I have just visited the buyer. They assemble service kits for a large maker of roof solar panels, whose fitters now climb up to look for hot cells. They want a folding quadcopter with a thermal and a daylight camera, plus a hand controller with its own screen, because many sites ban phones. They need 50,000 sets a year. The panel maker reopens prices every year, so we need 160 US dollars ex works now, with room to drop 3 % a year.

What they need:
- The kit case exists. Its pocket takes a folded aircraft of 210 x 140 x 120 mm; the rotor blades have slits of their own in the foam.
- The controller may be 185 mm wide at most, with a screen of 5 inches or more.
- The aircraft weighs no more than 550 g ready to fly, and lifts another 100 g: a tag reader taped under the body.
- It hovers for 20 minutes on a 7.4 V supply, with at most 145 W into the rotors. Everything charges by USB-C, and pictures go on microSD.
- The picture stays level from 10° above the horizon to straight down while the aircraft leans 15°.
- Live picture at 500 m in the open.
- It must notice chimneys and walls all round, the full circle at least every 2 seconds.
- Fitters open and fold it daily without tools. Allow 23 N on a fold pushed against its end, and 10 N upward on one front foot in a hard landing.
- 0 to 40 °C and morning dew, but no rain.

On our side: we are a plastics house for toys and cameras. The tool room builds moulds with up to three slides, and none that unscrew. Line staff change every season, so nothing may depend on a skilled fitter's adjustment.

**Design reasoning**

## What the roof and the case ask for

I budget 700 g for aircraft and controller together. The pieces come to about 735 g before leads, 5 % over. I size the lift for an aircraft of 480 g. With the tag reader it weighs 0.58 kg x 9.81 = 5.7 N. Each rotor gives 2.2 N at 8,500 rpm, 8.8 N in all: 1.9 times the empty weight and 1.5 times the loaded weight.

The hard cases for an arm are full thrust at its end, 10 N up through a front foot, and a hand that pushes the fold against its stop.

## Four arms beside one short body

| Question | Option | What decides |
|---|---|---|
| Folded arms | One level | The pivots are 88 mm apart lengthwise, the arms 116 and 104 mm long; each arm would run into the other's hinge. Rejected |
| | Two levels | Front pivots 27 mm above the rear ones; the arms lie one over the other. Chosen |
| Rotor | 130 mm | Ideal hover power goes with 1/diameter: 170/130 = 1.31 times as much. Rejected |
| | 170 mm | Leaves about 12 mm to the shell's cheek. Chosen |
| Seeing walls | Four fixed rangefinders | Four modules to buy, and gaps between their views. Rejected |
| | One, swept | One module and a small stepper cover the circle. Chosen for price |
| Leads across the fold | Loop outside | Snags in daily folding. Rejected |
| | Hollow pivot | A front arm's five leads fill 4.4 of the bore's 16.6 mm². Chosen |

The hinges lean 10.5°. This carries the front arms over the rear lugs, and the rear motors under the front arms.

## A fold that clicks and has no slack

Each pivot is a 6 mm steel axle with a 4.6 mm bore, keyed in both lugs by tapered hexagons. A steel cam, keyed to the arm, is pressed on the pivot's two lobes by a 41 N spring. Open and folded, the body stops the arm 4° before the ramp's foot, so the spring keeps pushing it home and nobody has to adjust anything.

The same spring holds the barrel flat on its lug: 41 N x 7.2 mm = 0.295 N m. Full thrust asks 2.2 N x 116 mm = 0.255 N m, or 0.22 with the arm's own weight taken off. A hard landing exceeds this: 10 N x 111 mm = 1.1 N m. The barrel then tips until its 0.15 mm end play closes, and bears on the faces of both lugs. Ribs in the top shell and under the frame's floor tie the front hinges together.

A hand's 23 N at the motor has a long lever: a front arm's stop lies about 10 mm from the axis, so stop and pivot carry about 23 N x 116/10 = 270 N. That is up to 48 MPa of mean shear where the lead window leaves 5.6 mm² of the pivot. A plastic axle with this bore would have a wall of only 0.7 mm, so I use steel.

## Rotors

A bought 1,500 rpm/V motor drives each hub directly. Full thrust takes 28 mN m, which is just its rating; 45 mN m is there for a moment. Two 2 x 5 x 2.5 ball bearings carry the shaft. The blades swing on 4 mm posts, so they fold. At full speed a 1.9 g blade pulls 0.0019 x 0.041 x 890² = 62 N, or 8 MPa beside the hole in its eye.

## A level picture

Straight down with a 15° lean needs 105° of pitch; 10° up needs 25°. Pitch runs from 35° up to 110° down, roll ±35° and yaw ±25°. Three hollow direct-drive motors give 2.4 mN m each. Even if all 30 g hung at the pitch axis, 9.5 mm from the yaw axis, a 15° lean would ask only 0.03 x 9.81 x 9.5 x sin 15° = 0.7 mN m. The rest is for the leads and for quick corrections.

Four silicone balls of 0.3 N/mm each carry the gimbal: √(1,200/0.03)/2π = 32 Hz, a third of the rotors' 98 Hz at 5,900 rpm, near hover.

## Looking round

The rangefinder sweeps ±180° at 450°/s. A direction near one end is seen again only after two passes: 2 x 360/450 = 1.6 s, and 0.2 s more for ramps of 0.1 s at the ends. At 360°/s this would be 2.2 s, too long. Its lead twists in the hollow spindle, which saves a slip ring. A loose stop ring gives a hard end 5° past each half turn. The stepper's 1:20 gearhead leaves 4 mN m at the head; 1:25 would give 5, but the stepper would have to run a quarter faster. Even if all 4.4 g of the head and spindle turned 10 mm out, the ramps would ask only 0.04 mN m for them; the rest is for the stepper's own rotor, friction and the lead.

## What each piece is made of

At 50,000 a year moulds pay for nearly every shape. Most walls are 1.0 to 1.6 mm and drafted. Where mould halves shut on each other, the edges lean 3.5°. Screws in plastic form their own threads in plain bosses, so no mould unscrews.

| Pieces | Material | Process |
|---|---|---|
| Frame, top and belly shells, battery case, camera housing | PC-ABS | Injection moulding |
| Arms, covers, blades, hubs, yokes | PA6-GF30, for stiffness | Injection moulding |
| Controller shells, keys, stick domes, antennas | ABS | Injection moulding |
| Root trims, corner caps | ABS | Moulded, painted |
| Turret pinion, stop ring | Acetal | Injection moulding |
| Lamp lenses, turret window, light guide | PC | Injection moulding |
| Pivots, cams | 16MnCr5 | Metal injection moulding, case-hardened |
| Pod trims, hinge plates | Aluminium 5052 | Blanked, anodised |
| Heat spreader | Aluminium 6063 | Extruded, sawn, drilled |
| Stick tips | Aluminium 6061 | Turned |
| Dampers, lead clamps | Silicone | Pressed |

Motors, cameras, rangefinder, radio and satellite modules, cells, screen, stick units, switches and bearings are bought.

## Current, heat and leads

Two 3,000 mAh cells hold 22.2 Wh. The aircraft draws 22 A at full thrust, under the pack's 25 A fuse. The video module's 2 W go into a finned spreader in the air between front grille and floor vents, about 31 K above still air. A clamp in each arm keeps folding from pulling at motor and lamp. The video link's dipoles stand in the front legs, away from the boards.

## Building and mending it

1. Each arm gets spring, cam, pivot and circlip and is then a closed, sprung unit. Motor, lamp, leads and cover follow.
2. The frame takes main board, battery plug, gimbal and nose fascia, then the front arms; the belly takes its modules, then the rear arms.
3. The belly is screwed on, and the leads of arms, belly and gimbal are soldered and plugged from above.
4. The top shell's three leads are plugged, and it closes with six screws from below. Corner caps and hinge plates are glued on.
5. The battery slides in from behind; the propellers go on after that.

A blade changes with its hub cap's two screws. A new arm needs soldering, because its leads run through the pivot.

## Check against the brief

Larger cells are asked for below and are not yet in the model that follows; they hold up its release.

- **Pocket 210 x 140 x 120 mm:** met, about 181 x 119 x 106 without blades; 188 long with the camera hanging limp.
- **550 g:** to be weighed with the larger cells, which may take all that is left; 480 g by estimate with the present ones.
- **100 g payload:** met in lift, thrust 1.5 times the weight, or 1.4 times if larger cells bring the aircraft to 550 g; room to be tested. The belly has no mount, only a floor to tape to, and at its middle this stands only about 9 mm above the ground, with about 40 mm free between air vents and flow camera. The buyer must tell us the reader's size; if it is thicker, front legs and belly feet have to grow.
- **20 minutes:** missed. 4 x 2.4 A = 9.6 A empties 3 Ah in under 19 minutes, before electronics, reserve or payload, and lifts only 4 x 1.05 N, or 430 g. The pack needs larger cells: at 550 g the rotors ask about 3 A each, so 12 A x 1/3 h = 4 Ah, and the electronics up to 22 - 19.2 = 2.8 A, or 0.9 Ah. At 33 g per Ah for the pair this adds 63 g; with a reserve, and a battery case and belly that grow to suit, it may pass the 70 g left below 550 g, and the excess must be saved elsewhere on the aircraft.
- **7.4 V, 145 W into the rotors:** met, 4 x 4.8 A x 7.4 V = 142 W at steady full thrust. A burst of 7 A in all four motors would exceed it, and at 28 A also the rating of the pack's fuse, so the main board holds them together to 145 W and 19.6 A; how steadily the aircraft then flies in gusts is to be tested. The whole aircraft takes 163 W.
- **USB-C and microSD:** met, with a USB-C socket in both battery and controller, and a card slot in the belly's right side. The battery's lies in its nose, so it charges outside the aircraft.
- **Picture angles:** met at both ends of pitch and in roll.
- **Full circle in 2 s:** met by the sum above, every direction is seen again within 1.8 s; that the stepper loses no step in its ramps is to be tested. Whether it notices a chimney is not shown: the rangefinder's measuring rate and its range in sunlight are still to be settled.
- **500 m link:** to be tested.
- **Controller:** met, about 163 mm wide, 5.5 inch screen.
- **Daily folding without tools:** met, by hand, rear arms first; a click holds 0.19 N m, so about 2 N at the motor frees it; wear to be tested.
- **23 N on a fold:** to be tested; at the motor it puts about 270 N on stop, pivot and lugs. Bending at the stop's root and at the pivot's lead window must be worked out first.
- **10 N on a foot:** to be tested at the hinge lugs; the arm itself sees about 15 MPa.
- **0 to 40 °C, dew:** to be tested. The flight boards must come varnished, all but sockets, solder pads and barometer; the model does not call for this varnish yet; silicone covers the soldered leads; the motors have no seals.
- **50,000 a year:** not shown. The processes suit it, but cavities and cycle times need a sum: blades alone come to 8 x 50,000 = 400,000.
- **Three slides at most:** not yet counted mould by mould; a piece that needs a fourth has to be redrawn.
- **Changing line staff:** no step is an adjustment; soldering the leads needs a jig and a trial with newcomers.
- **160 dollars:** not costed, nor is the room to drop 3 % a year; bought parts, moulds and labour must be priced before release. One rangefinder, one cover for both arms of a pair, and hinge plates, pitch caps and corner keys that each serve both sides all help.

Weak spots I accept: the aircraft stands 6° nose-up on its feet; the controller's antennas have one hinge each and do not lie flat. One more stays open: a 1.9 mm slit opens beside a stick pushed fully into a corner and can let dew in. A longer dome would strike the board, so the stick needs a round gate that stops it at 25° in every direction.

design.py (build123d, millimetres) builds the pieces and their assembly, and ends with product, the parts list, where each made piece names the folder of its shop programs. Its other words: bodies: what moves as one, the first standing still; joins: how the copies of a body hold; joints: a tree, each at 0 in the pose drawn; stops: copies that meet at the end of a range; couples: gears, screws, belts and cables; followers: pushed along until they touch; springs: their two ends; cables: drawn only; order: each copy with the way it comes from, and how far; show: about six seconds of the product at work; stands: false if it is held, hung or bolted down; mounted: what a wall, door or bench holds; yearly: how many are made in a year; spec: the ratings, loads, sizes and flows of such a product; drives: what moves each axis; tools: tool points with their payload; balances: it walks, flies, swims or balances. Part 1 of 4:

FILE: design.py
"""Folding camera quadcopter with its screen controller. The nose points to -y; the aircraft's left is +x."""
import functools
import math

from build123d import *


WALL, BELLY_WALL = 1.2, 1.4
DRAFT, SHUT_OFF = 0.7, 3.5  # the edges of notches and steps lean further, where the halves of a mould shut on each other
COVE, ROOT = 0.6, 0.4  # radii of the inside corners between walls, and at the roots of ribs and bosses
PILOT, CLEAR, BOSS = 1.3, 1.9, 3.8  # for 1.7 mm thread-forming screws
TOWER, TOWER_BORE = 6.0, 3.7

# Fuselage: plans are the left half (x, y, corner radius), side lines are (y, z)
NOSE_X, NOSE_Y = 13.4, -96
HEAD_X, CHEEK_Y, HEAD_END = 34.5, -84, -59.7
TAIL_X, TAIL_Y = 29.6, 66
WAIST = [(24, -32), (27.2, -14), (TAIL_X, 15), (TAIL_X, TAIL_Y, 4)]
HOOD = [(NOSE_X, NOSE_Y), (HEAD_X, CHEEK_Y), (HEAD_X, -21), (24, -14.5), (27.6, 31), (TAIL_X, 36), (TAIL_X, TAIL_Y, 4)]
SEAM = [(-130, 81.2), (CHEEK_Y, 77.6), (-57, 75.2), (-21, 74.4), (100, 69.9)]
EAVES = [*SEAM[:4], (-16.5, 74.3), (-13, 77.8), (26, 73.6), (28, 72.7), SEAM[4]]  # the top shell lifts off the seam for a gill in each flank
KEEL = [(-130, 69), (CHEEK_Y, 63.6), (-59, 57.5), (100, 53.5)]
# y, crown z, crease (x, z), shoulder (x, z), eaves z at x = 36
ROOF = [(-99, 80.6, 13, 80.4, 29, 78.6, 76), (-92, 84.3, 14, 84, 29.5, 81.4, 78.2), (-85, 87, 15.2, 86.5, 30, 83.2, 79.3),
        (-76, 88.9, 16.6, 88.2, 30, 84.2, 78.8), (-55, 90.2, 19, 89, 29.5, 84.3, 76.6), (-25, 89.7, 19.5, 88.3, 27.5, 84.4, 75.4),
        (0, 87.7, 19.5, 86.2, 26, 83, 74), (25, 84.3, 19.5, 82.9, 25, 80.4, 72), (48, 80.6, 19.2, 79.3, 24.5, 77.6, 70.5), (70, 77, 19, 76.1, 24.5, 74.9, 69.5)]
# the scoop in each flank: its upper edge (x, y, z) and its lower edge
SCOOP = [((21, -17, 86.6), (27, -20, 74.6)), ((21.2, -9, 85.6), (25.6, -9, 74.6)), ((23.6, 26, 80.9), (28.4, 26, 73.4)), ((27, 38, 79), (31.5, 38, 73.6))]
VENT_Y, VENT_X, VENT_Z, VENT_SLOTS, VENT_PITCH = -77, 14.6, 85.2, 13, 2.15
CORNER_CAP = [(19.5, 47), (23.5, 43.5), (32, 51.5), (32, 69), (22.5, 69), (22, 58)]
CAP_FOOT, CAP_WALL = [(40, 74), (50, 70.5), (55, 64), (61, 64), (66, 67.5), (90, 67.5)], 1.1
MESH = [(21.2, 74.9), (23, 76.2), (32.4, 75.9), (32.4, 67), (26.6, 67)]
MESH_PITCH, MESH_HOLE = 2.6, 0.6
NOTCH = [(25.5, 64.4), (12.3, 74.3)]
FASCIA_T, FASCIA_TAB_Z = 1.5, 69
# y, half width at the rim, underside z
BELLY = [(-70, 21.9, 29.6), (-56, 24, 27.8), (-32, 24, 24.8), (-14, 27.2, 22.5), (15, TAIL_X, 19.5), (70, TAIL_X, 19.5)]
BELLY_FRONT, BULKHEAD_Y = -62.5, -56
GRILLE_SLOTS, GRILLE_PITCH, GRILLE_SLOT, GRILLE_ROWS = 15, 2.6, (1.2, 8), (38.5, 49)  # in the bulkhead
ROOF_GROOVE, GROOVE_DEPTH = [(17.6, -10), (18.6, -10), (18.4, 46), (17.4, 46)], 0.3
GILL_BEVEL = [(-3, 28.15), (15, TAIL_X - 0.25), (28, TAIL_X - 0.25)]  # y, and the flank's x at the seam
BELLY_VENTS = [(x, y) for x in range(-9, 10, 3) for y in (-47, -36, -25)]
BELLY_FEET = [(13, 59), (-13, 59)]
LUG = [(26, 33), (47.6, 33, 7), (47.6, 50, 7), (26, 62.5)]
LOWER_LUG = [(26, 33.9), (47.6, 33.9, 7), *LUG[2:]]
LUG_NOTCH = [(25, 33.8), (34, 33.8), (34, 58.2), (25, 63.4)]  # in the belly's side, over the lower lug
LUG_TOP, LUG_FOOT = 53, 27.2
FRONT_STOP, FRONT_STOP_TOP = [(29.8, HEAD_END - 0.8), (34.4, HEAD_END - 0.8), (34.4, -54.5), (29.8, -54.5)], 70  # an open front arm lies against it
REAR_STOP, REAR_STOP_TOP = [(25.5, 51.5), (44, 51.5), (47.6, 56.4), (44, 60.6, 2), (25.5, 63.6)], 39  # an open rear arm lies against it
REAR_STOP_HOLLOW = [(30, 55.1), (40.4, 55.1), (43.4, 56.7), (42.9, 59), (30, 61.2)]
REAR_STOP_RELIEF = [(23, 50), (43.3, 50), (43.3, 55.2), (40.5, 53.5), (23, 53.5)]  # clears the barrel
SEAT_DEPTH = 1.6  # of the front hinge seats below the keel
HOOD_SCREWS = [(29, -72, FASCIA_TAB_Z), (17, -27, 70), (23.5, 57, 66)]  # x, y, height of the tower
BELLY_SCREWS = [(17, -47, 44), (31.2, 54.5, 42)]
# ribs that tie the front hinges together for a 10 g landing, from (x, y) to (x, y)
ROOF_BEAM, ROOF_RIBS, ROOF_RIB_Z = ((-33.6, -39.9), (33.6, -39.9)), [((27.5, -50.4), (28.8, -71.4)), ((24.6, -40), (17.4, -27.7))], 75.8
FLOOR_RIBS, FLOOR_RIB_Z = [((0, -47), (20.8, -47)), ((18.2, -54.6), (18.2, -29.9)), ((20.7, -49), (22.2, -10))], 52
BAY_GUSSET_X, BAY_GUSSET = 18.2, [(-61, 56), (-47, 56), (-47, 58.6), (-58.6, 74), (-61, 74)]  # from the gimbal bay's wall onto the floor rib
RIB_T = 1.1  # at its edge
REAR_WIRE_HOLE, WIRE_SLOT = (24.9, 46.5, 6), (17, 12, 3, 0, -23)  # x, y, diameter; size, corner radius, x, y

# Arms
HINGE_TILT = 10.5  # carries the front arms over the rear lugs and the rear motors under the front arms
FRONT = dict(pivot=(28, -46, 65.5), lean=0, seat=(130, -99.5, 53.5), crank=2, fold=110.4, kink=0.166)
REAR = dict(pivot=(39.5, 42, 38.5), lean=-65.5, seat=(120, 108, 48.5), crank=0, fold=-133.6, kink=0)
BARREL_R, BARREL_H, END_PLAY = 7.2, 7, 0.15
BEAM_HALF, BEAM_TOP, BEAM_RIM = 5, 5.8, -5.7
POD_R, NECK, KINK, SEAT_T = 12, 19.5, 9, 1.6
TRIM_T, POD_TRIM_T, HINGE_PLATE_T = 1.15, 0.5, 0.6
TRIM_FLAP = [(7.4, 5.4), (7.7, 6.3), (6.2, 7), (2.9, 13.6), (1.65, 13), (4.8, 6.4)]
COVER_START, COVER_TOWER, LEG_SCREW_Y = 8, 2.2, (8.45, -8.45)
# a web (x, z) and a filled corner (x, y) lead a landing from a front arm's beam into its barrel
ROOT_WEB, ROOT_FILLET = [(6.2, -2), (9, -2), (19, 4.9), (6.2, 4.9)], [(6.2, 2.3), (13, 4), (13, 4.3), (6.2, 4.3)]
CLAMP_X, CLAMP_L, CLAMP_SLOT_Y = 22, 4, 2.2
LEG_LENGTH, LEG_OUT, STUB_LENGTH, FOOT_D, FOOT_T = 39.3, 4.5, 8, 6, 1.5
LAMP_HALF, LAMP_H, LAMP_RISE, LAMP_BACK = 6.5, 3.4, 3.9, 7
LAMP_BOARD, LEG_ANTENNA_L = (13, 5, 0.8), 22
# Hinge, along its axis from the middle of the barrel
LUG_Z, SOCKET_Z = -BARREL_H - END_PLAY, BARREL_H + END_PLAY  # the barrel stands on the lower lug; the end play is at its top
CAM_BORE, CLIP_ROOM, HINGE_PLAY, FLOOR_Z, FLOOR_T = 10, 11.9, 0.2, -0.9, 1.2
PIVOT_D, PIVOT_BORE, FLANGE_Z, WINDOW_X, WINDOW_TOP = 6, 4.6, 6.1, -0.3, -3.5
HEAD_FLATS, HEAD_H, FOOT_FLATS, FOOT_H, CONE = 7.6, 1.8, 5, 1.7, 12  # tapered hexagons, which draw along z although the hinge leans
HINGE_SCREW_Z = LUG_Z - FOOT_H - WALL
CLIP_Z, CLIP_T, CLIP_GROOVE, CLIP_SLOT = -3, 0.7, 5.7, 0.8  # circlip DIN 471 6 x 0.7
# Each ramp climbs CAM_RISE in CAM_RAMP degrees of turn: a helix of 35 degrees, which locks only above a friction of 0.6.
# At its stop an arm is CLICK_LEAD short of the ramp's foot, so the spring holds it there without slack.
CAM_T, CAM_RISE, CAM_RAMP, LOBE_TIP, CLICK_LEAD = 1, 0.8, 16, 12, 4
CAM_LIFT = CAM_RISE * (1 - CLICK_LEAD / CAM_RAMP)
CAM_Z = FLANGE_Z - 2 * CAM_RISE + CAM_LIFT - CAM_T
EARS, EAR_W, EAR_R = (45, 135, 225, 315), 2, 5.75  # they key the cam to the barrel
# 41 N: greased, a click holds 0.19 N m, and the barrel stays flat on its lug up to 0.29 N m (full thrust asks 0.22)
SPRING_D, SPRING_WIRE, SPRING_FREE, SPRING_COILS = 8.8, 1.1, 6.9, 1.5  # ends closed and ground: solid at 3.9, worked down to 4.4

# Rotors
BELL_D, BELL_H, SHAFT_D, MOTOR_PCD = 23, 15.3, 2, 12
MOTOR_HOLES = [(MOTOR_PCD / 2 * math.cos(math.radians(a)), MOTOR_PCD / 2 * math.sin(math.radians(a))) for a in (0, 120, 240)]
MOTOR_LEADS_X = -6.6
MOTOR_BEARINGS = (1.6, 9)
BLADE_PIVOT, HUB_L, HUB_W, HUB_T, BLADE_T, HUB_CAP_T, POST_D, BLADE_PLAY = 7, 21.6, 7.6, 3.3, 2.4, 2, 4, 0.1
# from the pivot: x, leading edge y, trailing edge y, leading edge z, trailing edge z, thickness
BLADE = [(2.6, 2.4, -2.4, 0, 0, 2.1), (8, 4.8, -5, 0.5, -1, 1.9), (14, 7.3, -10.6, 2.1, -3.4, 1.6), (21, 8, -13.4, 2.6, -5.1, 1.5),
         (30, 7.6, -12.4, 2.5, -4.4, 1.4), (40, 7, -10.7, 2.2, -3.3, 1.3), (50, 6.3, -9, 1.9, -2.3, 1.2), (60, 5.5, -7.5, 1.6, -1.5, 1.1),
         (69, 4.4, -6.3, 1.3, -1, 1.05), (75, 2.4, -5.5, 0.9, -0.7, 1), (78, -0.8, -4.6, 0.25, -0.5, 0.9)]
HUB_WINDOWS, HUB_WINDOW = (1.9, -1.9), (2.4, 0.8)
CAMBER = 0.22  # a rotor lifts 1.05 N at 5,900 rpm (hover) and 2.2 N at 8,500 rpm, for 28 mN m
CHORD_STEPS = (0, 0.12, 0.3, 0.5, 0.75, 1)
BLADE_EDGE = 0.75  # blunt edges, so that the mould fills

# Gimbal
YAW_Y, PITCH_Y, CAMERA_Z = -78.5, -88, 45
BAY_Z, BAY_HOLE = 74.3, 22
DAMPERS = [(x, y) for x in (15.5, -15.5) for y in (-85.5, -66)]
DAMPER_GAP, DAMPER_NECK, DAMPER_D, DAMPER_WALL, DAMPER_BORE = 4, 4, 8.4, 0.5, 2.8
CARRIER_Z = BAY_Z + WALL + DAMPER_GAP
GIMBAL_D, GIMBAL_H, GIMBAL_BORE, GIMBAL_HOLES = 13, 6.5, 4, (4.2, -4.2)
YAW_TOP, ROLL_Y, PITCH_X, YOKE_T, CHEEK_DRAFT = 69.8, -65.5, 20.3, 1.4, 0.55
PITCH_RANGE, PITCH_OVERRUN, PITCH_LUG = (-35, 110), 5, 24  # a lug on the idle pin stops the limp camera before its leads wind up
IDLE_BEARING, IDLE_X, IDLE_FLANGE = (6, 10, 3), PITCH_X - 4.7, 8.5  # MR106, its inner face, and the flange of its pin
IDLE_HOLE, IDLE_SEAT = IDLE_BEARING[0] + 0.2, IDLE_BEARING[1] + 0.15  # glued seats of the idle pin and its bearing
CAP_R, CAP_TAIL, LEAD_WAY = 7.2, (13, 5.6), 3.6  # the tail's length and half height; the leads run under it
TONGUE_WINDOW = (5, 58)  # width and sill of the leads' way through the yaw arm
CAMERA_W, CAMERA_H, CAMERA_R, CAMERA_FRONT, CAMERA_BACK = 27, 21, 4, 10, 8.5
LENSES, LENS_D = [(-6, 2.4), (6, -2.4)], 9.4
SENSOR_SEAT, FILLER_Z = 1.8, 5.6  # the sensor board ahead of the pitch axis; the gap filler behind it stays clear of screws, bearing and leads
GIMBAL_BOARD, GIMBAL_BOARD_AT = (36, 28, 0.8), (0, -58, 82.6)
GIMBAL_BOARD_HOLES = [(15, 11), (-15, 11)]

# Turret
TURRET_Y, TURRET_Z, TURRET_TOP = -22, 88.2, 98.2
TURRET_W, TURRET_H, TURRET_L = 19, 14, 18
GATE_FLAT = 12  # at the back of the turret's foot, down in the roof's recess: room for the gate's vestige
TURRET_RECESS = (-2, 3.4)  # in each side rail: its middle and its length
TURRET_SCREWS, TURRET_PLATE_Z = (8.8, -8.8), 81
MODULE, WHEEL_TEETH, PINION_TEETH, GEAR_Z, GEAR_T = 0.5, 24, 12, 83, 2.4
PINION_Y = MODULE * (WHEEL_TEETH + PINION_TEETH) / 2
SPINDLE_D, SPINDLE_BORE, TURRET_PLAY, TURRET_MOTOR_HOLES = 6.4, 6.65, 0.4, (5.6, -5.6)
# A lug on the spindle takes a loose ring along, whose finger ends in a notch of the roof: a hard stop 5 degrees past each half turn
TURRET_RANGE, STOP_LUG, STOP_FINGER, RING_TRAVEL = 180, 20, 24, 25
RING_BORE, RING_D, RING_H = 11, 13.2, 5.7

# Boards and battery
MAIN_BOARD, MAIN_BOARD_AT = (42, 70, 1.2), (0, 15, 60.5)
MAIN_BOARD_HOLES = [(x, y) for x in (17.5, -17.5) for y in (31.5, -31.5)]
# where the leads meet the main board
PHASE_X, PHASE_Y, PHASE_PITCH, BATTERY_PADS = 18.8, 22.8, 4, [(3, -31.8), (-3, -31.8)]
MAIN_SOCKETS = {"front left lamp": (17.8, -13.4), "front right lamp": (-17.8, -13.4), "rear left lamp": (17.8, 13.4), "rear right lamp": (-17.8, 13.4), "gimbal": (17.8, -5.5),
                "video": (-17.8, -5.5), "turret motor": (17.8, 5), "rangefinder": (-17.8, 5), "satellite": (-4.6, 31.8), "flow": (5.4, 31.8)}
GIMBAL_SOCKETS = {"main": (4.5, 5), "yaw": (-12.4, -11), "gyro": (-5.2, -4.6), "roll": (1.9, -11), "pitch": (12.4, -11)}
LAMP_PADS = (5, -5)
GNSS_AT, GNSS_HOLES = (0, 22, 74.5), (13, -13)
VIDEO_AT, VIDEO_HOLES, SPREADER_T, SPREADER_HOLE = (0, -38.5, 39), [(11, 9), (-11, -9)], 1.5, 2
SPREADER, FINS_X, FIN_H, FIN_T = (27, 30), (-8, -4, 0, 4, 8), 9, 1  # 58 cm2 with the module: 2 W raise it 31 K in still air
CARD_X, CARD_Y, CARD_Z = -21.3, 2, 4.5  # the mouth of the video module's microSD socket
FLOW_AT, FLOW_HOLES = (0, 22, 25.6), (6.5, -6.5)
PLUG_AT, PLUG_HOLES, BLADES_X = (0, -14, 43), (10.5, -10.5), (-5, -3, -1, 1, 3, 5)
PACK_W, PACK_H, PACK_Z, PACK_FRONT, PACK_END = 40, 26.2, 40.7, -10, 74  # the cells may swell by a tenth
PACK_NOSE, PACK_SCREWS = (3, 1.5), (13.6, -13.6)  # the lead-in's length and depth
PACK_RAIL_X, PACK_PLAY, PACK_CAP_T, PACK_KEY_TAIL, USB_Z = 10.5, 0.3, 1.4, 15, 35
PACK_GUIDES = ((-2, 2.4), (28, 1.7))  # each guide's place and its ramp's thickness
PACK_RIB_X, PACK_RIB_H, PACK_STOP_H = 12.5, 3.2, 7  # two ribs run beside the rails; upside down they meet the frame's rear wall
LATCH_X, LATCH_H, LATCH_T, LATCH_CATCH, BARB = 22, 8, 0.95, 59.8, 0.75  # 5 N on each pad frees them, at 1 % strain
LATCH_PAD = [(0, 66.2), (2.5, 66.8), (2.5, 68.5), (0, 70)]  # how far it stands out, y
CELL, CELL_PAD = (35, 72, 10.4), (22, 19, 3)  # each pad is squeezed to 2

# Controller: x to the right, y up the screen, z out of the face, from the middle of the screen
CONTROLLER = Pos(31, 28, 188) * Rot(0, 0, -6) * Rot(63, 0, 0)
RC_WALL, RC_SEAM, RC_BACK, RC_HUMP = 1.6, -23, -33, -39
RC_HALF, RC_LOW, RC_HIGH = 79, -52, 79
# z, how far the sides, the lower and the upper edge stand in
RC_EDGE = [(-12, 0.3, 0.3, 0.3), (-8.5, 1, 1.2, 0.6), (-5, 3.3, 4, 1.5), (-2, 6.8, 8.2, 3), (0, 10, 12, 4.5)]
SCREEN_W, SCREEN_H, SCREEN_Z = 125, 70.6, -1.2  # the bezel's opening, and the glass behind it
GLASS, PANEL, PANEL_X = (132, 75, 1), (128.5, 71, 2.2), 1.5  # a 5.5 inch module: active area 121.8 x 68.5, driver ledge on the right
SCREEN_POSTS = [(52, 24), (52, -24)]
RC_GRIP, RC_CARD_X = (-12, 48), 15.5
USB_MOUTH = (12.8, 7, 1.2)  # passes a USB Type-C plug's overmould of 12.35 x 6.5
STICKS, STICK_PIVOT, DOME_R, STICK_TRAVEL = [(46, 57.5), (-46, 57.5)], -8.5, 12.3, 25
DOME_EDGE = 83  # from the crown to the rim, which stays under the shell at full travel
TIP_D, TIP_H, TIP_HEAD, TIP_STEM, TIP_EDGE, TIP_Z, TIP_THREAD = 10.5, 14, 6.5, 4.6, 1.2, 4.2, 5
POWER_KEY, POWER_D = (0, 50), 10.4
SIDE_KEY, SIDE_KEY_PLAN = (15.5, 49.6), [(-7.5, -4.2, 1), (9.8, -4.2, 1), (6, 4.2, 1), (-7.5, 4.2, 1)]
CORNER_KEY, CORNER_KEY_SIZE, CORNER_KEY_WELL = (71, 55.5), (6.4, 10.4), -7.9
LIGHTS = [(x, 64.3) for x in (-16.5, -5.5, 5.5, 16.5)]
WHEEL_AT, WHEEL_R = (62.5, 66), 12.5
WHEEL_WINDOW = [(57.5, 74), (73.5, 65), (79, 69.5), (68, 83), (57.5, 83)]  # it ends the wall square on both sides of the wheel
ANTENNA_X, ANTENNA_Y, ANTENNA_L, ANTENNA_W, CLEVIS_R, TONGUE_W, ANTENNA_PANEL = 33, 84.6, 57, 14.6, 5.5, 7, 8.6
CLEVIS_SLOT = 13  # from the hinge to the end of the slot
ANTENNA_EYE, KNUCKLE_EYE = 1.94, 1.92  # both squeeze the spring pin, the knuckle harder
RC_BOARD_Z, RC_BOARD_T, SWITCH_H, KEY_TRAVEL, KEY_PLAY = -17.1, 1.6, 5, 0.25, 0.35
RC_BOARD_PLAN = [(29, -49.6, 1), (29, 30, 2), (76.2, 30, 2), (76.2, 60.5, 2), (63.5, 76, 2)]
RC_BOARD_SCREWS = [(30.5, 42), (62, 42), (26, -43)]
RC_SHELL_SCREWS = [(68, -38), (69.5, 23), (21, 70.5)]
RC_SOCKETS = {"cell": (12, 36), "screen": (0, -23), "antenna": (10.5, 70.5)}
RC_CELL, RC_CELL_Y = (61.5, 50, 8), -4


# ---------------------------------------------------------------- shapes that many pieces share

ALONG_X, ALONG_Y = Plane.YZ, Plane.XZ  # sketches in (y, z) drawn along +x, and in (x, z) drawn along -y


def tan(degrees):
    return math.tan(math.radians(degrees))


def polar(r, degrees):
    return r * math.cos(math.radians(degrees)), r * math.sin(math.radians(degrees))


def both(half):
    """A whole outline from its +x half."""
    return [*half, *((-p[0], *p[1:]) for p in reversed(half))]


def pairs(places):
    return [(s * p[0], *p[1:]) for p in places for s in (1, -1)]


def rect(w, h, r=0, x=0, y=0):
    return [(x + a * w / 2, y + b * h / 2, r) for a, b in ((-1, -1), (1, -1), (1, 1), (-1, 1))]


def corners(points):
    """Each corner with the unit vectors of the sides that arrive and leave, and its radius."""
    at = [Vector(p[0], p[1]) for p in points]
    return [(b, (b - a).normalized(), (c - b).normalized(), p[2] if len(p) > 2 else 0) for a, b, c, p in zip(at[-1:] + at, at, at[1:] + at[:1], points)]


def inset(points, d):
    """The outline moved inward by d."""
    sense = math.copysign(1, sum(a[0] * b[1] - a[1] * b[0] for a, b in zip(points, [*points[1:], points[0]])))
    moved = []
    for at, u, v, r in corners(points):
        p = at + Vector(-u.Y - v.Y, u.X + v.X) * (sense * d / (1 + u.dot(v)))
        moved.append((p.X, p.Y, r and max(r - d * sense * math.copysign(1, u.cross(v).Z), 0.3)))
    return moved


def outline(points, z=0):
    """A closed wire at height z through corners (x, y) or (x, y, radius)."""
    ends = []
    for at, u, v, r in corners(points):
        at, half = at + Vector(0, 0, z), math.acos(max(-1, min(1, u.dot(v)))) / 2
        mid = at + (v - u).normalized() * (r / math.cos(half) - r) if r else None
        ends.append((at - u * r * math.tan(half), mid, at + v * r * math.tan(half)))
    edges = []
    for (a, mid, b), following in zip(ends, ends[1:] + ends[:1]):
        edges += [Edge.make_three_point_arc(a, mid, b)] if mid is not None else []
        edges.append(Edge.make_line(b, following[0]))
    return Wire(edges)


def prism(points, z0, z1):
    return Solid.extrude(Face(outline(points, z0)), Vector(0, 0, z1 - z0))


def stack(points, *levels):
    """A solid through the outline at levels (z, inset)."""
    return Solid.make_loft([outline(inset(points, d), z) for z, d in levels], ruled=True)


def taper(points, z0, z1, draft=DRAFT):
    """The outline at z0, drawn to z1 with draft."""
    return stack(points, (z0, 0), (z1, abs(z1 - z0) * tan(draft)))


def drafted(points, z0, z1, *drafts):
    """The outline at z0, drawn to z1 with a draft for each side, from the first corner on anticlockwise."""
    moves = [abs(z1 - z0) * tan(draft) for draft in drafts]
    far = [at + (v * a - u * b) / u.cross(v).Z for (at, u, v, _), a, b in zip(corners(points), moves[-1:] + moves, moves)]
    return Solid.make_loft([outline(points, z0), outline([(p.X, p.Y) for p in far], z1)], ruled=True)


def block(x0, x1, y0, y1, z0, z1):
    return prism([(x0, y0), (x1, y0), (x1, y1), (x0, y1)], z0, z1)


def turned(*profile):
    """A solid of revolution about z from (r, z) corners."""
    return Solid.revolve(Face(ALONG_Y * outline(profile)), 360, Axis.Z)


def post(d, z0, z1, x=0, y=0, draft=DRAFT):
    """A round post of diameter d at z0 that narrows toward z1."""
    return Pos(x, y) * turned((0, z0), (d / 2, z0), (d / 2 - abs(z1 - z0) * tan(draft), z1), (0, z1))


def rod(d, z0, z1, x=0, y=0):
    return post(d, z0, z1, x, y, 0)


def pilot(z0, z1, x=0, y=0):
    """The hole for a thread-forming screw that enters at z0, with its lead-in."""
    way = math.copysign(1, z1 - z0)
    return Pos(x, y) * turned((0, z0 - way * 0.1), (CLEAR / 2, z0 - way * 0.1), (PILOT / 2 + 0.03, z0 + way * 0.4), (PILOT / 2 + 0.03 - abs(z1 - z0) * tan(0.6), z1), (0, z1))


def rib(start, end, z0, z1, edge=RIB_T, r=0):
    """A rib with its free edge at z0, thickening toward its root at z1; r rounds its ends."""
    run = Vector(end) - Vector(start)
    return Pos(*start) * Rot(0, 0, math.degrees(math.atan2(run.Y, run.X))) * taper(rect(run.length, edge, r, run.length / 2), z0, z1, -DRAFT)


def gusset(x, side, free, thick=RIB_T):
    """A rib along y from its side view (y, z); free is max if it stands up, and min if it hangs down."""
    edge, root = free(z for _, z in side), free((z for _, z in side), key=lambda z: -z)
    return rib((x, min(side)[0] - 1), (x, max(side)[0] + 1), edge, root, thick) & ALONG_X * prism(side, -90, 90)


def hollows(builder, select=Select.LAST, angle=55):
    """The sharp inside corners that the builder's last feature has made, or all that the part has."""
    sides, last = {}, set(builder.edges(select))
    for face in builder.faces():
        for edge in filter(last.__contains__, face.edges()):
            sides.setdefault(edge, []).append((face.normal_at(edge @ 0.5), edge % 0.5))
    return ShapeList(edge for edge, ((a, along), *others) in sides.items() for b, _ in others if a.get_angle(b) > angle and a.cross(b).dot(along) < 0)


def sector(r, a0, a1, z0, z1):
    return Rot(0, 0, a0) * Solid.revolve(Face(ALONG_Y * outline([(0, z0), (r, z0), (r, z1), (0, z1)])), a1 - a0, Axis.Z)


def flatted(d, across, z0, z1):
    return rod(d, z0, z1) & block(-across / 2, across / 2, -d, d, z0, z1)


def height(line, y):
    (y0, z0), (y1, z1) = next((a, b) for a, b in zip(line, line[1:]) if y <= b[0])
    return z0 + (z1 - z0) * (y - y0) / (y1 - y0)


def beside(line, z, shift=0):
    """All that lies between a side line and the height z."""
    return ALONG_X * prism([*((y, h + shift) for y, h in line), (line[-1][0], z), (line[0][0], z)], -90, 90)


def under(line, shift=0):
    return beside(line, -30, shift)


def over(line, shift=0):
    return beside(line, 140, shift)


def above(z):
    return block(-200, 200, -200, 200, z, z + 200)


def below(z):
    return block(-200, 200, -200, 200, z - 200, z)


def twin(*shapes):
    """The shapes and their mirror images on the other side."""
    return [*shapes, *(s.mirror(Plane.YZ) for s in shapes)]


def mirrored(piece, about):
    with BuildPart() as other:
        mirror(piece, about=about)
    return other.part


def gear(teeth, z0, z1, backlash=0.1):
    """Involute spur gear, 20 degrees, with a tooth on +x."""
    pitch = MODULE * teeth / 2
    base, tip, root = pitch * math.cos(math.radians(20)), pitch + MODULE, pitch - 1.25 * MODULE
    roll = lambda r: math.tan(math.acos(base / r)) - math.acos(base / r)
    half = lambda r: math.degrees((math.pi * MODULE / 2 - backlash) / (2 * pitch) + roll(pitch) - roll(max(r, base)))
    radii = [base + (tip - base) * k / 4 for k in range(5)]
    edges = []
    for k in range(teeth):
        a, step = 360 * k / teeth, 360 / teeth
        rise, fall = ([(*polar(r, a + s * half(r)), z0) for r in radii[::-s]] for s in (-1, 1))
        feet = [(*polar(root, angle), z0) for angle in (a - half(root), a + half(root), a + step - half(root))]
        edges += [Edge.make_line(feet[0], rise[0]), Edge.make_spline(rise), Edge.make_line(rise[-1], fall[0]), Edge.make_spline(fall), Edge.make_line(fall[-1], feet[1]), Edge.make_line(*feet[1:])]
    return Solid.extrude(Face(Wire(edges)), Vector(0, 0, z1 - z0))


# ---------------------------------------------------------------- where the arms lie

def arm_frame(arm, side=1):
    """The open arm: z along its hinge, x along its beam, the hinge at y = crank."""
    axis = Vector(*polar(math.sin(math.radians(HINGE_TILT)), arm["lean"]), math.cos(math.radians(HINGE_TILT)))
    reach = Vector(arm["seat"]) - Vector(arm["pivot"])
    flat = reach - axis * reach.dot(axis)
    along = flat.rotate(Axis((0, 0, 0), axis), math.degrees(math.asin(arm["crank"] / flat.length))).normalized()
    origin = Vector(arm["pivot"]) - axis.cross(along) * arm["crank"]
    return Plane(*(Vector(side * v.X, v.Y, v.Z) for v in (origin, along, axis)))


def hinge_place(arm, side=1):
    """The fixed pivot; its window looks along x, where the arm points when half folded."""
    return arm_frame(arm, side).location * Pos(0, side * arm["crank"]) * Rot(0, 0, side * arm["fold"] / 2)


def motor_place(arm, side=1):
    """The level motor seat, x pointing outward."""
    along, (x, y, z) = arm_frame(arm, side).x_dir, arm["seat"]
    return Plane((side * x, y, z), (along.X, along.Y, 0), (0, 0, 1)).location


def seat(arm):
    """The motor seat in the arm's own coordinates."""
    return arm_frame(arm).location.inverse() * motor_place(arm)


def span(arm):
    return seat(arm).position.X


def rim_line(arm):
    """The arm's lower rim, (x, z): it levels out under the pod."""
    if not arm["kink"]:
        return [(-40, BEAM_RIM), (180, BEAM_RIM)]
    return [(-40, BEAM_RIM), (span(arm) - KINK, BEAM_RIM), (180, BEAM_RIM + arm["kink"] * (180 - span(arm) + KINK))]


def under_rim(arm, shift=0):
    return Rot(0, 0, -90) * beside(rim_line(arm), -90, shift)


def lamp_z(arm):
    return height(rim_line(arm), span(arm) + POD_R) + LAMP_RISE


def cover_screws(arm):
    return 30, span(arm) - 15.5


def leg_screws():
    """Beside a front leg's root: x, y and the height of the head's seat."""
    x = span(FRONT) + 1.8
    return [(x, y, height(rim_line(FRONT), x) - 0.9) for y in LEG_SCREW_Y]


def hexagon(flats):
    return [polar(flats / math.sqrt(3), a) for a in range(0, 360, 60)]


def pivot_foot(high=0):
    return stack(hexagon(FOOT_FLATS), (LUG_Z - FOOT_H, FOOT_H * tan(CONE)), (LUG_Z + high, -high * tan(CONE)))


def foot_cuts(arm):
    """In a lower lug: the socket for the pivot's foot, and the hole and the seat of the screw that draws it tight."""
    place = hinge_place(arm)
    head, shank = ((place * Pos(0, 0, HINGE_SCREW_Z + h)).position for h in (0, WALL / 2))
    return [place * pivot_foot(0.5), rod(2.4, head.Z - 1, head.Z + 2, shank.X, shank.Y), post(4.8, head.Z - 3, head.Z + 1, head.X, head.Y) & place * below(HINGE_SCREW_Z)]


def pivot_head(play=0, low=0):
    return stack(hexagon(HEAD_FLATS), (SOCKET_Z - low, -play - low * tan(CONE)), (SOCKET_Z + HEAD_H + 2 * play, (HEAD_H + 2 * play) * tan(CONE) - play))


def socket_cuts(arm, ceiling):
    """The keyed socket for a pivot's head, the room over it, and the notch by which the leads go inboard."""
    at = (hinge_place(arm) * Pos(0, 0, SOCKET_Z + HEAD_H)).position
    return [hinge_place(arm) * pivot_head(0.02, 3), post(5.4, at.Z - 1.5, ceiling, at.X, at.Y), taper(rect(9, 4.8, 0, at.X - 4.5, at.Y), at.Z - 6, ceiling)]


# ---------------------------------------------------------------- fuselage

@functools.cache
def roof(drop):
    """The creased roof, lofted from nose to tail, lowered by drop."""
    wires = []
    for y, crown, xc, zc, xs, zs, eaves in ROOF:
        step = [(xc + 0.7, zc - 0.7 - drop)] if drop <= 0 else []
        side = [(xc, zc - drop - 0.45 * (drop > 0)), *step, (xs - 0.35 * drop, zs - 1.1 * drop), (36, eaves - 1.5 * drop), (36, 58)]
        ring = [(x, y, z) for x, z in both(side)]
        wires.append(Wire([*(Edge.make_line(a, b) for a, b in zip(ring, ring[1:])), Edge.make_three_point_arc(ring[-1], (0, y, crown - drop), ring[0])]))
    return Solid.make_loft(wires)


def scoop(sink):
    wires = []
    for k, (top, foot) in enumerate(SCOOP):
        top, foot = (Vector(p) + Vector(-1.1 * sink, -1.2 * sink * (k == 0), 0) for p in (top, foot))
        a, b = top + (top - foot) * 0.5, foot + (foot - top) * 0.5
        out = Vector(20, -9 * (k == 0), 0)
        wires.append(Wire.make_polygon([a, b, b + out, a + out]))
    return Solid.make_loft(wires, ruled=True)


def vent_ramp(sink):
    """The ramp that leads down to the nose grille."""
    side = [(VENT_Y - 12, VENT_Z + 1 - sink), (VENT_Y - 0.3 + sink, VENT_Z - sink), (VENT_Y + 0.7 + sink, 95), (VENT_Y - 12, 95)]
    return ALONG_X * prism(side, -VENT_X - sink, VENT_X + sink)


def turret_plan(grow, z0, z1):
    return rod(25 + 2 * grow, z0, z1, 0, TURRET_Y) + prism(inset(rect(10, 15, 1.2, 11.6, TURRET_Y - 1.5), -grow), z0, z1)


@functools.cache
def hood(wall):
    """The top shell's outside, or with a wall the room inside it."""
    plan = stack(both(HOOD), (60, wall), (95, wall + 35 * tan(DRAFT)))
    return (roof(wall) & plan).cut(*twin(scoop(wall)), vent_ramp(wall), turret_plan(0.2 + wall, TURRET_Z - wall, 99))


def ring_notch():
    """The hole for the turret's spindle, with the arc in which the stop ring's finger runs."""
    half = STOP_FINGER / 2 + RING_TRAVEL
    return rod(RING_BORE - 0.1, 80, 90) + sector(RING_D / 2 + 0.25, 270 - half, 270 + half, 80, 90)


def vent_slots():
    return [taper(rect(1.05, 3.2, 0, (k - (VENT_SLOTS - 1) / 2) * VENT_PITCH, VENT_Y + 0.3), 83, 87.4) for k in range(VENT_SLOTS)]


@functools.cache
def make_top_shell():
    room, clip = hood(WALL), hood(WALL / 2)
    pivot_y = FRONT["pivot"][1]
    with BuildPart() as shell:
        add(hood(0))
        add([room, under(EAVES)], mode=Mode.SUBTRACT)
        fillet([e for e in hollows(shell) if not CHEEK_Y - 2 < e.center().Y < TAIL_Y - 6], COVE)
        add([s & roof(WALL / 2) for s in (rib(*ROOF_BEAM, ROOF_RIB_Z + 1, 92, r=0.5), *twin(rib(*ROOF_RIBS[0], ROOF_RIB_Z, 92, r=0.5)))])
        fillet(hollows(shell), ROOT)
        # screw bosses: frame, satellite receiver, turret plate
        bosses = [(x, y, z + WALL * (k < 2), 6) for k, (x, y, z) in enumerate(pairs(HOOD_SCREWS))]
        bosses += [(x, GNSS_AT[1], GNSS_AT[2] + 0.8, 5.8) for x in GNSS_HOLES]
        posts = [post(BOSS - 0.3, z, 92, x, y, -DRAFT) & clip for x, y, z, _ in bosses]
        add(posts[2:] + [post(4.1, TURRET_PLATE_Z + WALL, TURRET_Z - 0.5, x, TURRET_Y, -DRAFT) for x in TURRET_SCREWS])
        fillet(hollows(shell).filter_by(lambda e: e.center().Y > 0 or abs(e.center().X) < 12), ROOT)
        # sockets for the front pivots, and what ribs tie to them
        socket = taper(rect(10.1, 11.4, 1.5, HEAD_X - 5.35, pivot_y), 89, 68) - hinge_place(FRONT) * below(SOCKET_Z)
        socket = (socket & roof(WALL / 2)).cut(*socket_cuts(FRONT, 88))
        add(posts[:2] + twin(socket, rib(*ROOF_RIBS[1], ROOF_RIB_Z, 92) & roof(WALL / 2)))
        add([pilot(z, z + deep, x, y) for x, y, z, deep in bosses], mode=Mode.SUBTRACT)
        add([post(CLEAR + 0.2, 81, 89, x, TURRET_Y) for x in TURRET_SCREWS] + [Pos(0, TURRET_Y) * ring_notch()], mode=Mode.SUBTRACT)
        # nose grille, and the blind groove beside each crease
        add(vent_slots() + twin(prism(ROOF_GROOVE, 76, 92) - roof(GROOVE_DEPTH)), mode=Mode.SUBTRACT)
    return shell.part


def cap_plan():
    return taper(inset(CORNER_CAP, -0.6), 63, 85, SHUT_OFF)


def cap_skin(out):
    return roof(-out) & stack(both([(TAIL_X, 20), HOOD[-1]]), (60, -out), (95, 35 * tan(DRAFT) - out))


@functools.cache
def make_corner_cap_left():
    with BuildPart() as cap:
        add(cap_skin(CAP_WALL + 0.06) & cap_plan())
        add([cap_skin(0.06), under(CAP_FOOT)], mode=Mode.SUBTRACT)
    return cap.part


def make_corner_cap_right():
    return mirrored(make_corner_cap_left(), Plane.YZ)


def nose_plan(back):
    """All that lies behind the nose's three faces, moved back by so much."""
    slope = (CHEEK_Y - NOSE_Y) / (HEAD_X - NOSE_X)
    return both([(NOSE_X, NOSE_Y + back), (40, NOSE_Y + (40 - NOSE_X) * slope + back), (40, -40)])


def frame_front():
    """All that lies behind the fascia."""
    return taper(nose_plan(FASCIA_T + 0.05), 60, 82) + block(-40, 40, -70, 80, 40, 90)


def bay(grow):
    """The tunnel under the nose in which the gimbal hangs."""
    return Solid.make_loft([outline(both([(x + grow, -104), (x + grow, y + grow, 3 + grow)]), z) for x, y, z in ((23, -57.6, 54), (20, -60, BAY_Z + grow))], ruled=True)


def lug_cap():
    """The upper lug of a rear hinge."""
    lug = stack(LUG, (41, 0), (LUG_TOP - 1.8, 0.15), (LUG_TOP, 1.9))
    root = ALONG_Y * prism([(26.2, 50), (32.4, 50), (32.4, LUG_TOP - 0.1), (TAIL_X - 0.1, 55.6), (26.2, 55.6)], -66, -30) & stack(LUG, (49, 0.16), (56, 0.26))
    hollow = [(22, 34.3), *inset(LUG, 1.3)[1:3], (22, 63.3)]
    pocket = stack(hollow, (40, 0), (LUG_TOP - 2.4, 0.15), (LUG_TOP - WALL, 1.3))
    inboard = ALONG_Y * prism([(22, 49), (31.6, 49), (31.6, LUG_TOP - WALL - 0.1), (TAIL_X - 1.4, 55), (22, 55)], -66, -30) & stack(hollow, (48, 0.2), (56, 0.32))
    at = (hinge_place(REAR) * Pos(0, 0, BARREL_H)).position
    socket = post(11, 41, LUG_TOP - 1, at.X, at.Y, -DRAFT).cut(*socket_cuts(REAR, LUG_TOP - WALL))
    x, y, z = BELLY_SCREWS[1]
    cap = ((lug + root).cut(pocket, inboard) + socket) - hinge_place(REAR) * below(SOCKET_Z)
    return cap + (post(BOSS - 0.3, z, 55, x, y, -DRAFT) & (below(LUG_TOP - 0.2) + Pos(0, 0, -0.3) * root)) - pilot(z, z + 6, x, y)


def hinge_seat():
    """The lower lug of a front hinge."""
    x, y, z = FRONT["pivot"]
    top = lambda at: z + LUG_Z / math.cos(math.radians(HINGE_TILT)) - (at - x) * tan(HINGE_TILT)
    floor = height(KEEL, y) - SEAT_DEPTH
    side = ALONG_Y * prism([(19, top(19)), (36, top(36)), (36, top(36) - 1.5), (29, floor - 0.6), (24.4, floor), (19, floor)], 30, 60)
    return side & prism([(19.6, y - 7.6, 3), (HEAD_X, y - 7.6, 6), (HEAD_X, y + 7.6, 6), (19.6, y + 7.6, 3)], 50, 65)


def open_arm(arm):
    """The room that an open arm's root takes, out to the flanks of its trim."""
    half = BEAM_HALF + TRIM_T + 0.2
    return arm_frame(arm).location * block(0, 30, -half, half, -16, 10)


def front_stop():
    return drafted(FRONT_STOP, height(KEEL, HEAD_END), FRONT_STOP_TOP, DRAFT, SHUT_OFF, SHUT_OFF, SHUT_OFF)


def over_rear_stop():
    return taper(REAR_STOP, REAR_STOP_TOP, 60, -SHUT_OFF)


def rear_stop_relief():
    return drafted(REAR_STOP_RELIEF, 40, 30, DRAFT, SHUT_OFF, DRAFT, DRAFT, DRAFT) & hinge_place(REAR) * above(LUG_Z)


def rear_stop():
    """A boxed horn on the lower lug, cored from below."""
    plane = hinge_place(REAR) * Pos(0, 0, LUG_Z)
    root = (over_rear_stop() & block(0, TAIL_X - 0.1, 0, 90, 0, 90)).cut(over(KEEL), lug_notch())
    horn = (taper(REAR_STOP, REAR_STOP_TOP, LUG_FOOT) + root).cut(belly_body(BELLY_WALL - 0.1), open_arm(REAR) & block(42.6, 60, 50, 70, 20, 45))
    underside = taper([(29, 50), (41.4, 50), (41.4, 56), REAR_STOP_HOLLOW[3], (29, 61.4)], 26, 36) - plane * above(-1.5)
    return horn.cut(underside, rear_stop_relief())


def tower(x, y, z0, z1, collar=0):
    """A hollow screw tower, and its bores. A collar centres the boss that stands on it."""
    bores = [post(TOWER_BORE, z1 - math.copysign(WALL, z1 - z0), z0 - math.copysign(6, z1 - z0), x, y, -DRAFT), rod(CLEAR, z0, z1, x, y)]
    return post(TOWER, z1 + collar, z0, x, y, -DRAFT), bores + ([post(BOSS, z1, z1 + collar + 0.1, x, y, -3)] if collar else [])


def gill_bevel():
    rows = [[(x - 0.5, y, z + 0.3), (x + 0.3, y, z - 2.2), (x + 2, y, z + 0.3)] for y, x in GILL_BEVEL for z in [height(SEAM, y)]]
    return Solid.make_loft([Wire.make_polygon(row) for row in rows], ruled=True)


@functools.cache
def make_main_frame():
    head = both([(HEAD_X, NOSE_Y - 4), (HEAD_X, HEAD_END)])
    waist = both([(WAIST[0][0], HEAD_END - 2), *WAIST])
    room = both([(HEAD_X, NOSE_Y - 9), (HEAD_X, WAIST[0][1] + 4), (WAIST[0][0] + 0.7, WAIST[0][1] + 4), *WAIST[1:]])
    towers = [tower(x, y, height(KEEL, y) - 1.5, z, collar=k > 1) for k, (x, y, z) in enumerate(pairs(HOOD_SCREWS))]
    # posts: main board above; belly and battery plug below
    posts = [(x, y + MAIN_BOARD_AT[1], MAIN_BOARD_AT[2], -1) for x, y in MAIN_BOARD_HOLES]
    posts += [(x, y, z, 1) for x, y, z in pairs(BELLY_SCREWS[:1])] + [(x, PLUG_AT[1], PLUG_AT[2] + 1, 1) for x in PLUG_HOLES]
    bosses = [post(BOSS - 0.3, z, height(KEEL, y) + 0.6, x, y, -DRAFT) for x, y, z, _ in posts]
    with BuildPart() as frame:
        add([taper(head, 57, 82), taper(waist, 53, 82)])
        add([under(KEEL), over(SEAM)], mode=Mode.SUBTRACT)
        add(stack(room, (53, 1.6), (83, 1.6 - 30 * tan(DRAFT))).cut(under(KEEL, WALL), bay(WALL)), mode=Mode.SUBTRACT)
        add(bay(0), mode=Mode.SUBTRACT)
        add(frame_front(), mode=Mode.INTERSECT)
        fillet([e for e in hollows(frame, Select.ALL) if e.center().Z > BAY_Z - 1 or e.center().Y > BULKHEAD_Y], COVE)
        fillet([e for e in hollows(frame, Select.ALL) if e.center().Y < HEAD_END - 5], COVE)
        fillet([e for e in hollows(frame, Select.ALL) if e.length > 2 * BAY_GUSSET_X], COVE)
        add(twin(*(rib(*ends, FLOOR_RIB_Z, 60) & under(KEEL, WALL / 2) for ends in FLOOR_RIBS)))
        fillet(hollows(frame), ROOT)
        # rails that hold the battery down; they end in its stops, which also brace the plug's posts
        add(twin(gusset(PACK_RAIL_X, pack_rail(1, 59, TAIL_Y - 8, PACK_PLAY), min) - over(KEEL, WALL / 2)))
        fillet(hollows(frame), ROOT)
        add([t - under(KEEL, 0.3) for t, _ in towers] + bosses[:4])
        fillet(hollows(frame), ROOT)
        add(bosses[4:])
        # the notch and the bevelled lip under each scoop
        add(twin(ALONG_X * prism([(-15, 76), (-8, 68), (-1, 76)], 20, 33), gill_bevel()), mode=Mode.SUBTRACT)
        add(twin(hinge_seat(), lug_cap()))
        fillet(hollows(frame).filter_by_position(Axis.Z, LUG_TOP - WALL - 0.01, LUG_TOP - WALL + 0.01), ROOT)
        fillet([e for e in hollows(frame, Select.ALL, 35) if e.center().Z > LUG_TOP - 0.1 and e.center().Y > LUG[0][1] and e.length > 15], COVE)
        add(twin(*foot_cuts(FRONT)), mode=Mode.SUBTRACT)
        # a bulkhead shuts each cheek and backs the front arm's stop
        bulkhead = taper(rect(13, 1.5, 0, 27.2, HEAD_END - 0.8), height(KEEL, HEAD_END) + 0.6, FRONT_STOP_TOP + 2) - bay(WALL / 2)
        add(twin(bulkhead))
        fillet([e for e in hollows(frame) if e.center().Y < HEAD_END - 1 and e.center().Z < FRONT_STOP_TOP], ROOT)
        add(twin(front_stop() - open_arm(FRONT)))
        add([cut for _, cuts in towers for cut in cuts], mode=Mode.SUBTRACT)
        add([pilot(z, z + (6 if way > 0 else -4.4), x, y) for x, y, z, way in posts], mode=Mode.SUBTRACT)
        add(twin(gusset(BAY_GUSSET_X, BAY_GUSSET, max).cut(under(KEEL, WALL / 2), bay(WALL / 2))))
        # ribs that centre the belly
        add(twin(*(taper(rect(1, 10, 0, x, y), height(KEEL, y) + 0.6, height(KEEL, y) - 1.6) for x, y in ((21.9, -38), (27.4, 23)))))
        x, y, d = REAR_WIRE_HOLE
        holes = [*twin(rod(d, 54, 60, x, y)), prism(rect(*WIRE_SLOT), 54, 60)]
        add(holes + [rod(BAY_HOLE, 70, 78, 0, YAW_Y)] + [rod(DAMPER_NECK, 70, 78, x, y) for x, y in DAMPERS], mode=Mode.SUBTRACT)
    return frame.part

@functools.cache
def make_nose_fascia():
    face = both([(HEAD_X - 0.1, height(SEAM, CHEEK_Y) - 0.05), (HEAD_X - 0.1, 63.7), *NOTCH])
    behind = lambda back: prism(nose_plan(back), 50, 90)
    along = lambda points, y0=-100, y1=-78: ALONG_Y * prism(points, -y1, -y0)
    panel = both([(HEAD_X - 1.2, 76.9), (HEAD_X - 1.2, 65.2), (NOTCH[0][0] + 0.3, 65.6), (NOTCH[1][0] + 0.3, 75.4)])
    x, y, z = HOOD_SCREWS[0]
    with BuildPart() as fascia:
        add(along([(p[0], p[1] + 2 * (p[1] > 77)) for p in face]) & (behind(0.3) - behind(FASCIA_T)))
        add(along([(p[0], p[1] + 3 * (p[1] > 76)) for p in panel]) & (behind(0) - behind(0.5)))
        add(over(SEAM, -0.05), mode=Mode.SUBTRACT)
        # two mesh recesses
        add(twin(along(inset(MESH, -0.7)) & (behind(1) - behind(2.3)) & along(rect(7.6, 9, 0, 28.6, 71.6))))
        add(twin(along(MESH) - behind(0.6)), mode=Mode.SUBTRACT)
        grid = [(23.3 + MESH_PITCH * (i + j % 2 / 2), 74.9 - MESH_PITCH * j / 2) for i in range(4) for j in range(6)]
        holes = [(u, v) for u, v in grid if u < 31.6 and u - MESH[0][0] > (MESH[0][1] - v) * 0.68 + 1.1]
        add(twin(*(along([(u - MESH_HOLE, v), (u, v - MESH_HOLE), (u + MESH_HOLE, v), (u, v + MESH_HOLE)]) for u, v in holes)), mode=Mode.SUBTRACT)
        # tabs with eyes, through which the front screws of the top shell pass
        tab = ALONG_Y * stack(rect(6, WALL, 0, x, z + WALL / 2), (-y - 2.2, 0.03), (92, 0.03 - (94.2 + y) * tan(0.55)))
        add(twin((tab & behind(1.4)) - rod(CLEAR, 60, 80, x, y)))
    return fascia.part


@functools.cache
def belly_body(wall, r=0):
    """The belly's outside, or with a wall the room inside it; r rounds both edges of the floor's chamfer."""
    lean = lambda x, z: x - (56 - z) * 0.07 - wall
    sections = [both([(lean(x, z + 4) - 4 + 0.6 * wall, z + wall, r), (lean(x, z + 4), z + 4 + 0.4 * wall, r), (lean(x, 64), 64)]) for _, x, z in BELLY]
    hull = Solid.make_loft([ALONG_Y * outline(s, -row[0]) for s, row in zip(sections, BELLY)], ruled=True)
    front = BELLY_FRONT - 2 * (wall > 0)
    return hull & taper(both([(32, front), (32, TAIL_Y - wall - 6), (TAIL_X - 3 - 0.6 * wall, TAIL_Y - wall)]), 66, 15)


def lug_notch():
    return drafted(LUG_NOTCH, 28, 60, -SHUT_OFF, -SHUT_OFF, -DRAFT, -DRAFT) - hinge_place(REAR) * below(LUG_Z)


def seat_notch():
    y = FRONT["pivot"][1]
    return taper(rect(10, 16, 0, 24.5, y), 60, height(KEEL, y) - SEAT_DEPTH - 0.05)


def pack_mouth(lean, y):
    """From the tail as far in as y, with two notches in its sill for the battery's ribs."""
    half, sill, deep = PACK_W / 2 + 0.3, PACK_Z - PACK_H / 2 - 0.2, PACK_RIB_H + 0.2
    side = lambda x, z0, z1, way=1: [(x, z0), (x + way * (z1 - z0) * tan(lean), z1)]
    notch = [*reversed(side(PACK_RAIL_X + 0.7, sill - deep, sill, -1)), *side(PACK_RIB_X + 1.6, sill - deep, sill)]
    return ALONG_Y * prism(both([*notch, *side(half, sill, PACK_Z - 6), *side(LATCH_X + 0.1, PACK_Z - 5, 60)]), -75, -y)


def pack_draft(y):
    """How far the battery's sides have drawn in at y."""
    return (PACK_END - y) * tan(0.52)


def pack_line(way):
    """The battery's top (1) or underside (-1) as a side line."""
    return [(y, PACK_Z + way * (PACK_H / 2 - pack_draft(y))) for y in (PACK_FRONT - 2, PACK_END)]


def pack_rail(way, root, end, play):
    """Side view of a rail above (1) or below (-1) the battery. It ends in a stop, on which the nose bears 0.4 before it would touch the plug's body."""
    z = height(pack_line(way), PACK_FRONT) - way * (PACK_NOSE[1] + PACK_STOP_H)
    edge = [(y, height(pack_line(way), y) + way * play) for y in (end, PACK_FRONT + 0.05)]
    return [(end, root), *edge, (PACK_FRONT - PACK_STOP_H * tan(DRAFT), z), (PACK_FRONT - 5, z), (PACK_FRONT - 12, root)]


def grille_slots(reach=BULKHEAD_Y - 1.5):
    slots = [rect(*GRILLE_SLOT, 0.5, (k - (GRILLE_SLOTS - 1) / 2) * GRILLE_PITCH, z) for k in range(GRILLE_SLOTS) for z in GRILLE_ROWS]
    return [ALONG_Y * prism(slot, -BULKHEAD_Y - 1, -reach) for slot in slots]


def card_slot(reach=26):
    """In the belly's right side, for the video module's microSD card."""
    return ALONG_X * prism(rect(12.4, 2.6, 1, VIDEO_AT[1] + CARD_Y, VIDEO_AT[2] + SPREADER_T + CARD_Z), -reach, CARD_X)


def belly_floor(y):
    return height([(row[0], row[2]) for row in BELLY], y)


@functools.cache
def make_belly_shell():
    clip, plane = belly_body(WALL / 2), hinge_place(REAR) * Pos(0, 0, LUG_Z)
    at = (hinge_place(REAR) * Pos(0, 0, HINGE_SCREW_Z)).position
    (xf, yf, zf), (xr, yr, zr) = BELLY_SCREWS
    front, rear = tower(xf, yf, belly_floor(yf) - 1, zf, 1), tower(xr, yr, LUG_FOOT, zr, 1)
    with BuildPart() as belly:
        add(belly_body(0))
        add([belly_body(BELLY_WALL, 1.5), over(KEEL)], mode=Mode.SUBTRACT)
        # the battery's latches catch behind a flange on each side
        add(twin(rib((LATCH_X + 0.95, LATCH_CATCH + 0.2), (LATCH_X + 0.95, TAIL_Y - 0.8), PACK_Z + LATCH_H / 2 + 1, 19, BELLY_WALL) & clip))
        fillet(hollows(belly, Select.ALL, 35), ROOT)
        add((taper(rect(56, 2.1, 0, 0, BULKHEAD_Y), 22, 60, 0.55) & clip) - over(KEEL))
        fillet(hollows(belly), COVE)
        # battery rails, which end in its stops, and guides with a ramp toward the mouth
        add(twin(gusset(PACK_RAIL_X - 0.3, pack_rail(-1, 19, TAIL_Y - 1.1, 0.1), max, BELLY_WALL) & clip))
        fillet(hollows(belly).filter_by(lambda e: e.center().Y < TAIL_Y - 3), ROOT)
        for y, thick in PACK_GUIDES:
            x = PACK_W / 2 - pack_draft(y) + 0.2
            add(twin(taper([(x, y - 1), (x + 10, y - 1), (x + 10, y + 1), (x + thick, y + 1), (x + thick + 0.8, y + 3), (x + 0.8, y + 3), (x, y + 1)], 20, 48, 0.55) & clip))
            fillet(hollows(belly), ROOT)
        posts = [(VIDEO_AT[0] + x, VIDEO_AT[1] + y, VIDEO_AT[2], 5.6) for x, y in VIDEO_HOLES] + [(x, *FLOW_AT[1:], 4.8) for x in FLOW_HOLES]
        add([post(BOSS - 0.3, z, 18, x, y, -DRAFT) & clip for x, y, z, _ in posts])
        fillet(hollows(belly), ROOT)
        add(twin(front[0] & clip))
        fillet(hollows(belly), COVE / 2)
        # lower lugs, cored from below
        lug = (taper(LOWER_LUG, 37, LUG_FOOT) - plane * above(0)) - belly_body(BELLY_WALL - 0.1)
        add(twin(lug))
        fillet(hollows(belly), ROOT)
        add(twin(taper([(29, 38, 1), (45.6, 38, 2), (45.6, 49, 4), (29, 58.6, 1)], 26, 36) - plane * above(-1.5)), mode=Mode.SUBTRACT)
        fillet(hollows(belly), ROOT)
        add(twin(lug_notch()), mode=Mode.SUBTRACT)
        add(twin(post(8, 26, 33, at.X, at.Y, -DRAFT) & hinge_place(REAR) * block(-6, 6, -6, 6, HINGE_SCREW_Z, LUG_Z - 1)))
        fillet(hollows(belly), ROOT)
        add(twin(rear_stop()))
        add(twin(taper(REAR_STOP_HOLLOW, 40, 30) & plane * above(0)), mode=Mode.SUBTRACT)
        fillet(hollows(belly), ROOT)
        add(twin(*foot_cuts(REAR)[:2]), mode=Mode.SUBTRACT)
        add(twin(rear[0]))
        fillet(hollows(belly).filter_by(lambda e: e.center().Z > 33.2), ROOT)
        # the battery's mouth
        add([pack_mouth(DRAFT, LATCH_CATCH - 1), pack_mouth(SHUT_OFF, TAIL_Y - 2.2)], mode=Mode.SUBTRACT)
        add(twin(*front[1], *rear[1]) + [pilot(z, z - deep, x, y) for x, y, z, deep in posts], mode=Mode.SUBTRACT)
        # air enters by the grille behind the gimbal, passes the video module's fins and leaves by the floor; at rest it rises the other way
        vents = [prism(rect(1.5, 8, 0.6, x, y), 18, 30) for x, y in BELLY_VENTS if all(math.hypot(x - p[0], max(abs(y - p[1]) - 4, 0)) > 3 for p in posts) and (abs(x) < 9 or y < -30)]
        add(vents + grille_slots() + [card_slot(), rod(6.4, 18, 22, *FLOW_AT[:2])], mode=Mode.SUBTRACT)
        # holes for the driver of the top shell's screws, and notches for the front hinge seats
        add(twin(*(rod(TOWER_BORE, 18, belly_floor(y) + 4.5, x, y) for x, y, _ in HOOD_SCREWS[1:]), seat_notch()), mode=Mode.SUBTRACT)
    return belly.part


# ---------------------------------------------------------------- arms

def beam(arm, wall):
    """The beam from the barrel to the pod; its top turns level toward the motor."""
    level = Plane(seat(arm))
    end = span(arm) - NECK + 0.5 * (wall > 0)
    on_seat = lambda y: level.origin.Z - ((end - level.origin.X) * level.z_dir.X + y * level.z_dir.Y) / level.z_dir.Z
    wires = []
    for x, top in ((1.5, lambda y: BEAM_TOP), (20, lambda y: BEAM_TOP), (end, on_seat)):
        low, side, edge = BEAM_HALF - wall, BEAM_HALF - wall - 0.15, 1.2 - 0.6 * wall
        half = lambda s: [(s * low, BEAM_RIM - 1 - wall), (s * side, top(s * side) - wall - edge), (s * (side - edge), top(s * (side - edge)) - wall)]
        wires.append(ALONG_X * outline(half(1) + half(-1)[::-1], x))
    return Solid.make_loft(wires, ruled=True)


def pod(arm, wall, z0=BEAM_RIM - 1, z1=12):
    end = span(arm)
    flare = [(end - NECK, wall - BEAM_HALF), (end - 7, 1.1 * wall - 9), (end - 7, 9 - 1.1 * wall), (end - NECK, BEAM_HALF - wall)]
    return post(2 * (POD_R + 0.1 - wall), z0, z1, end) + Solid.make_loft([outline([(x, y - math.copysign(d, y)) for x, y in flare], z) for z, d in ((z0, 0), (z1, abs(z1 - z0) * tan(DRAFT)))], ruled=True)


def barrel(arm, grow=0):
    return post(2 * (BARREL_R + grow), LUG_Z, BARREL_H, 0, arm["crank"])


def ramps(tip, root_z, tip_z):
    """Two opposite lobes on x, tip degrees wide at their tips, with a helical ramp at each end."""
    plan = lambda half: [polar(2, -half), polar(8, -half), (8, 0), polar(8, half), polar(2, half)]
    lobe = Solid.make_loft([outline(plan(tip / 2 + CAM_RAMP), root_z), outline(plan(tip / 2), tip_z)], ruled=True) & rod(CAM_BORE - HINGE_PLAY, -20, 20)
    return [lobe, Rot(0, 0, 180) * lobe]
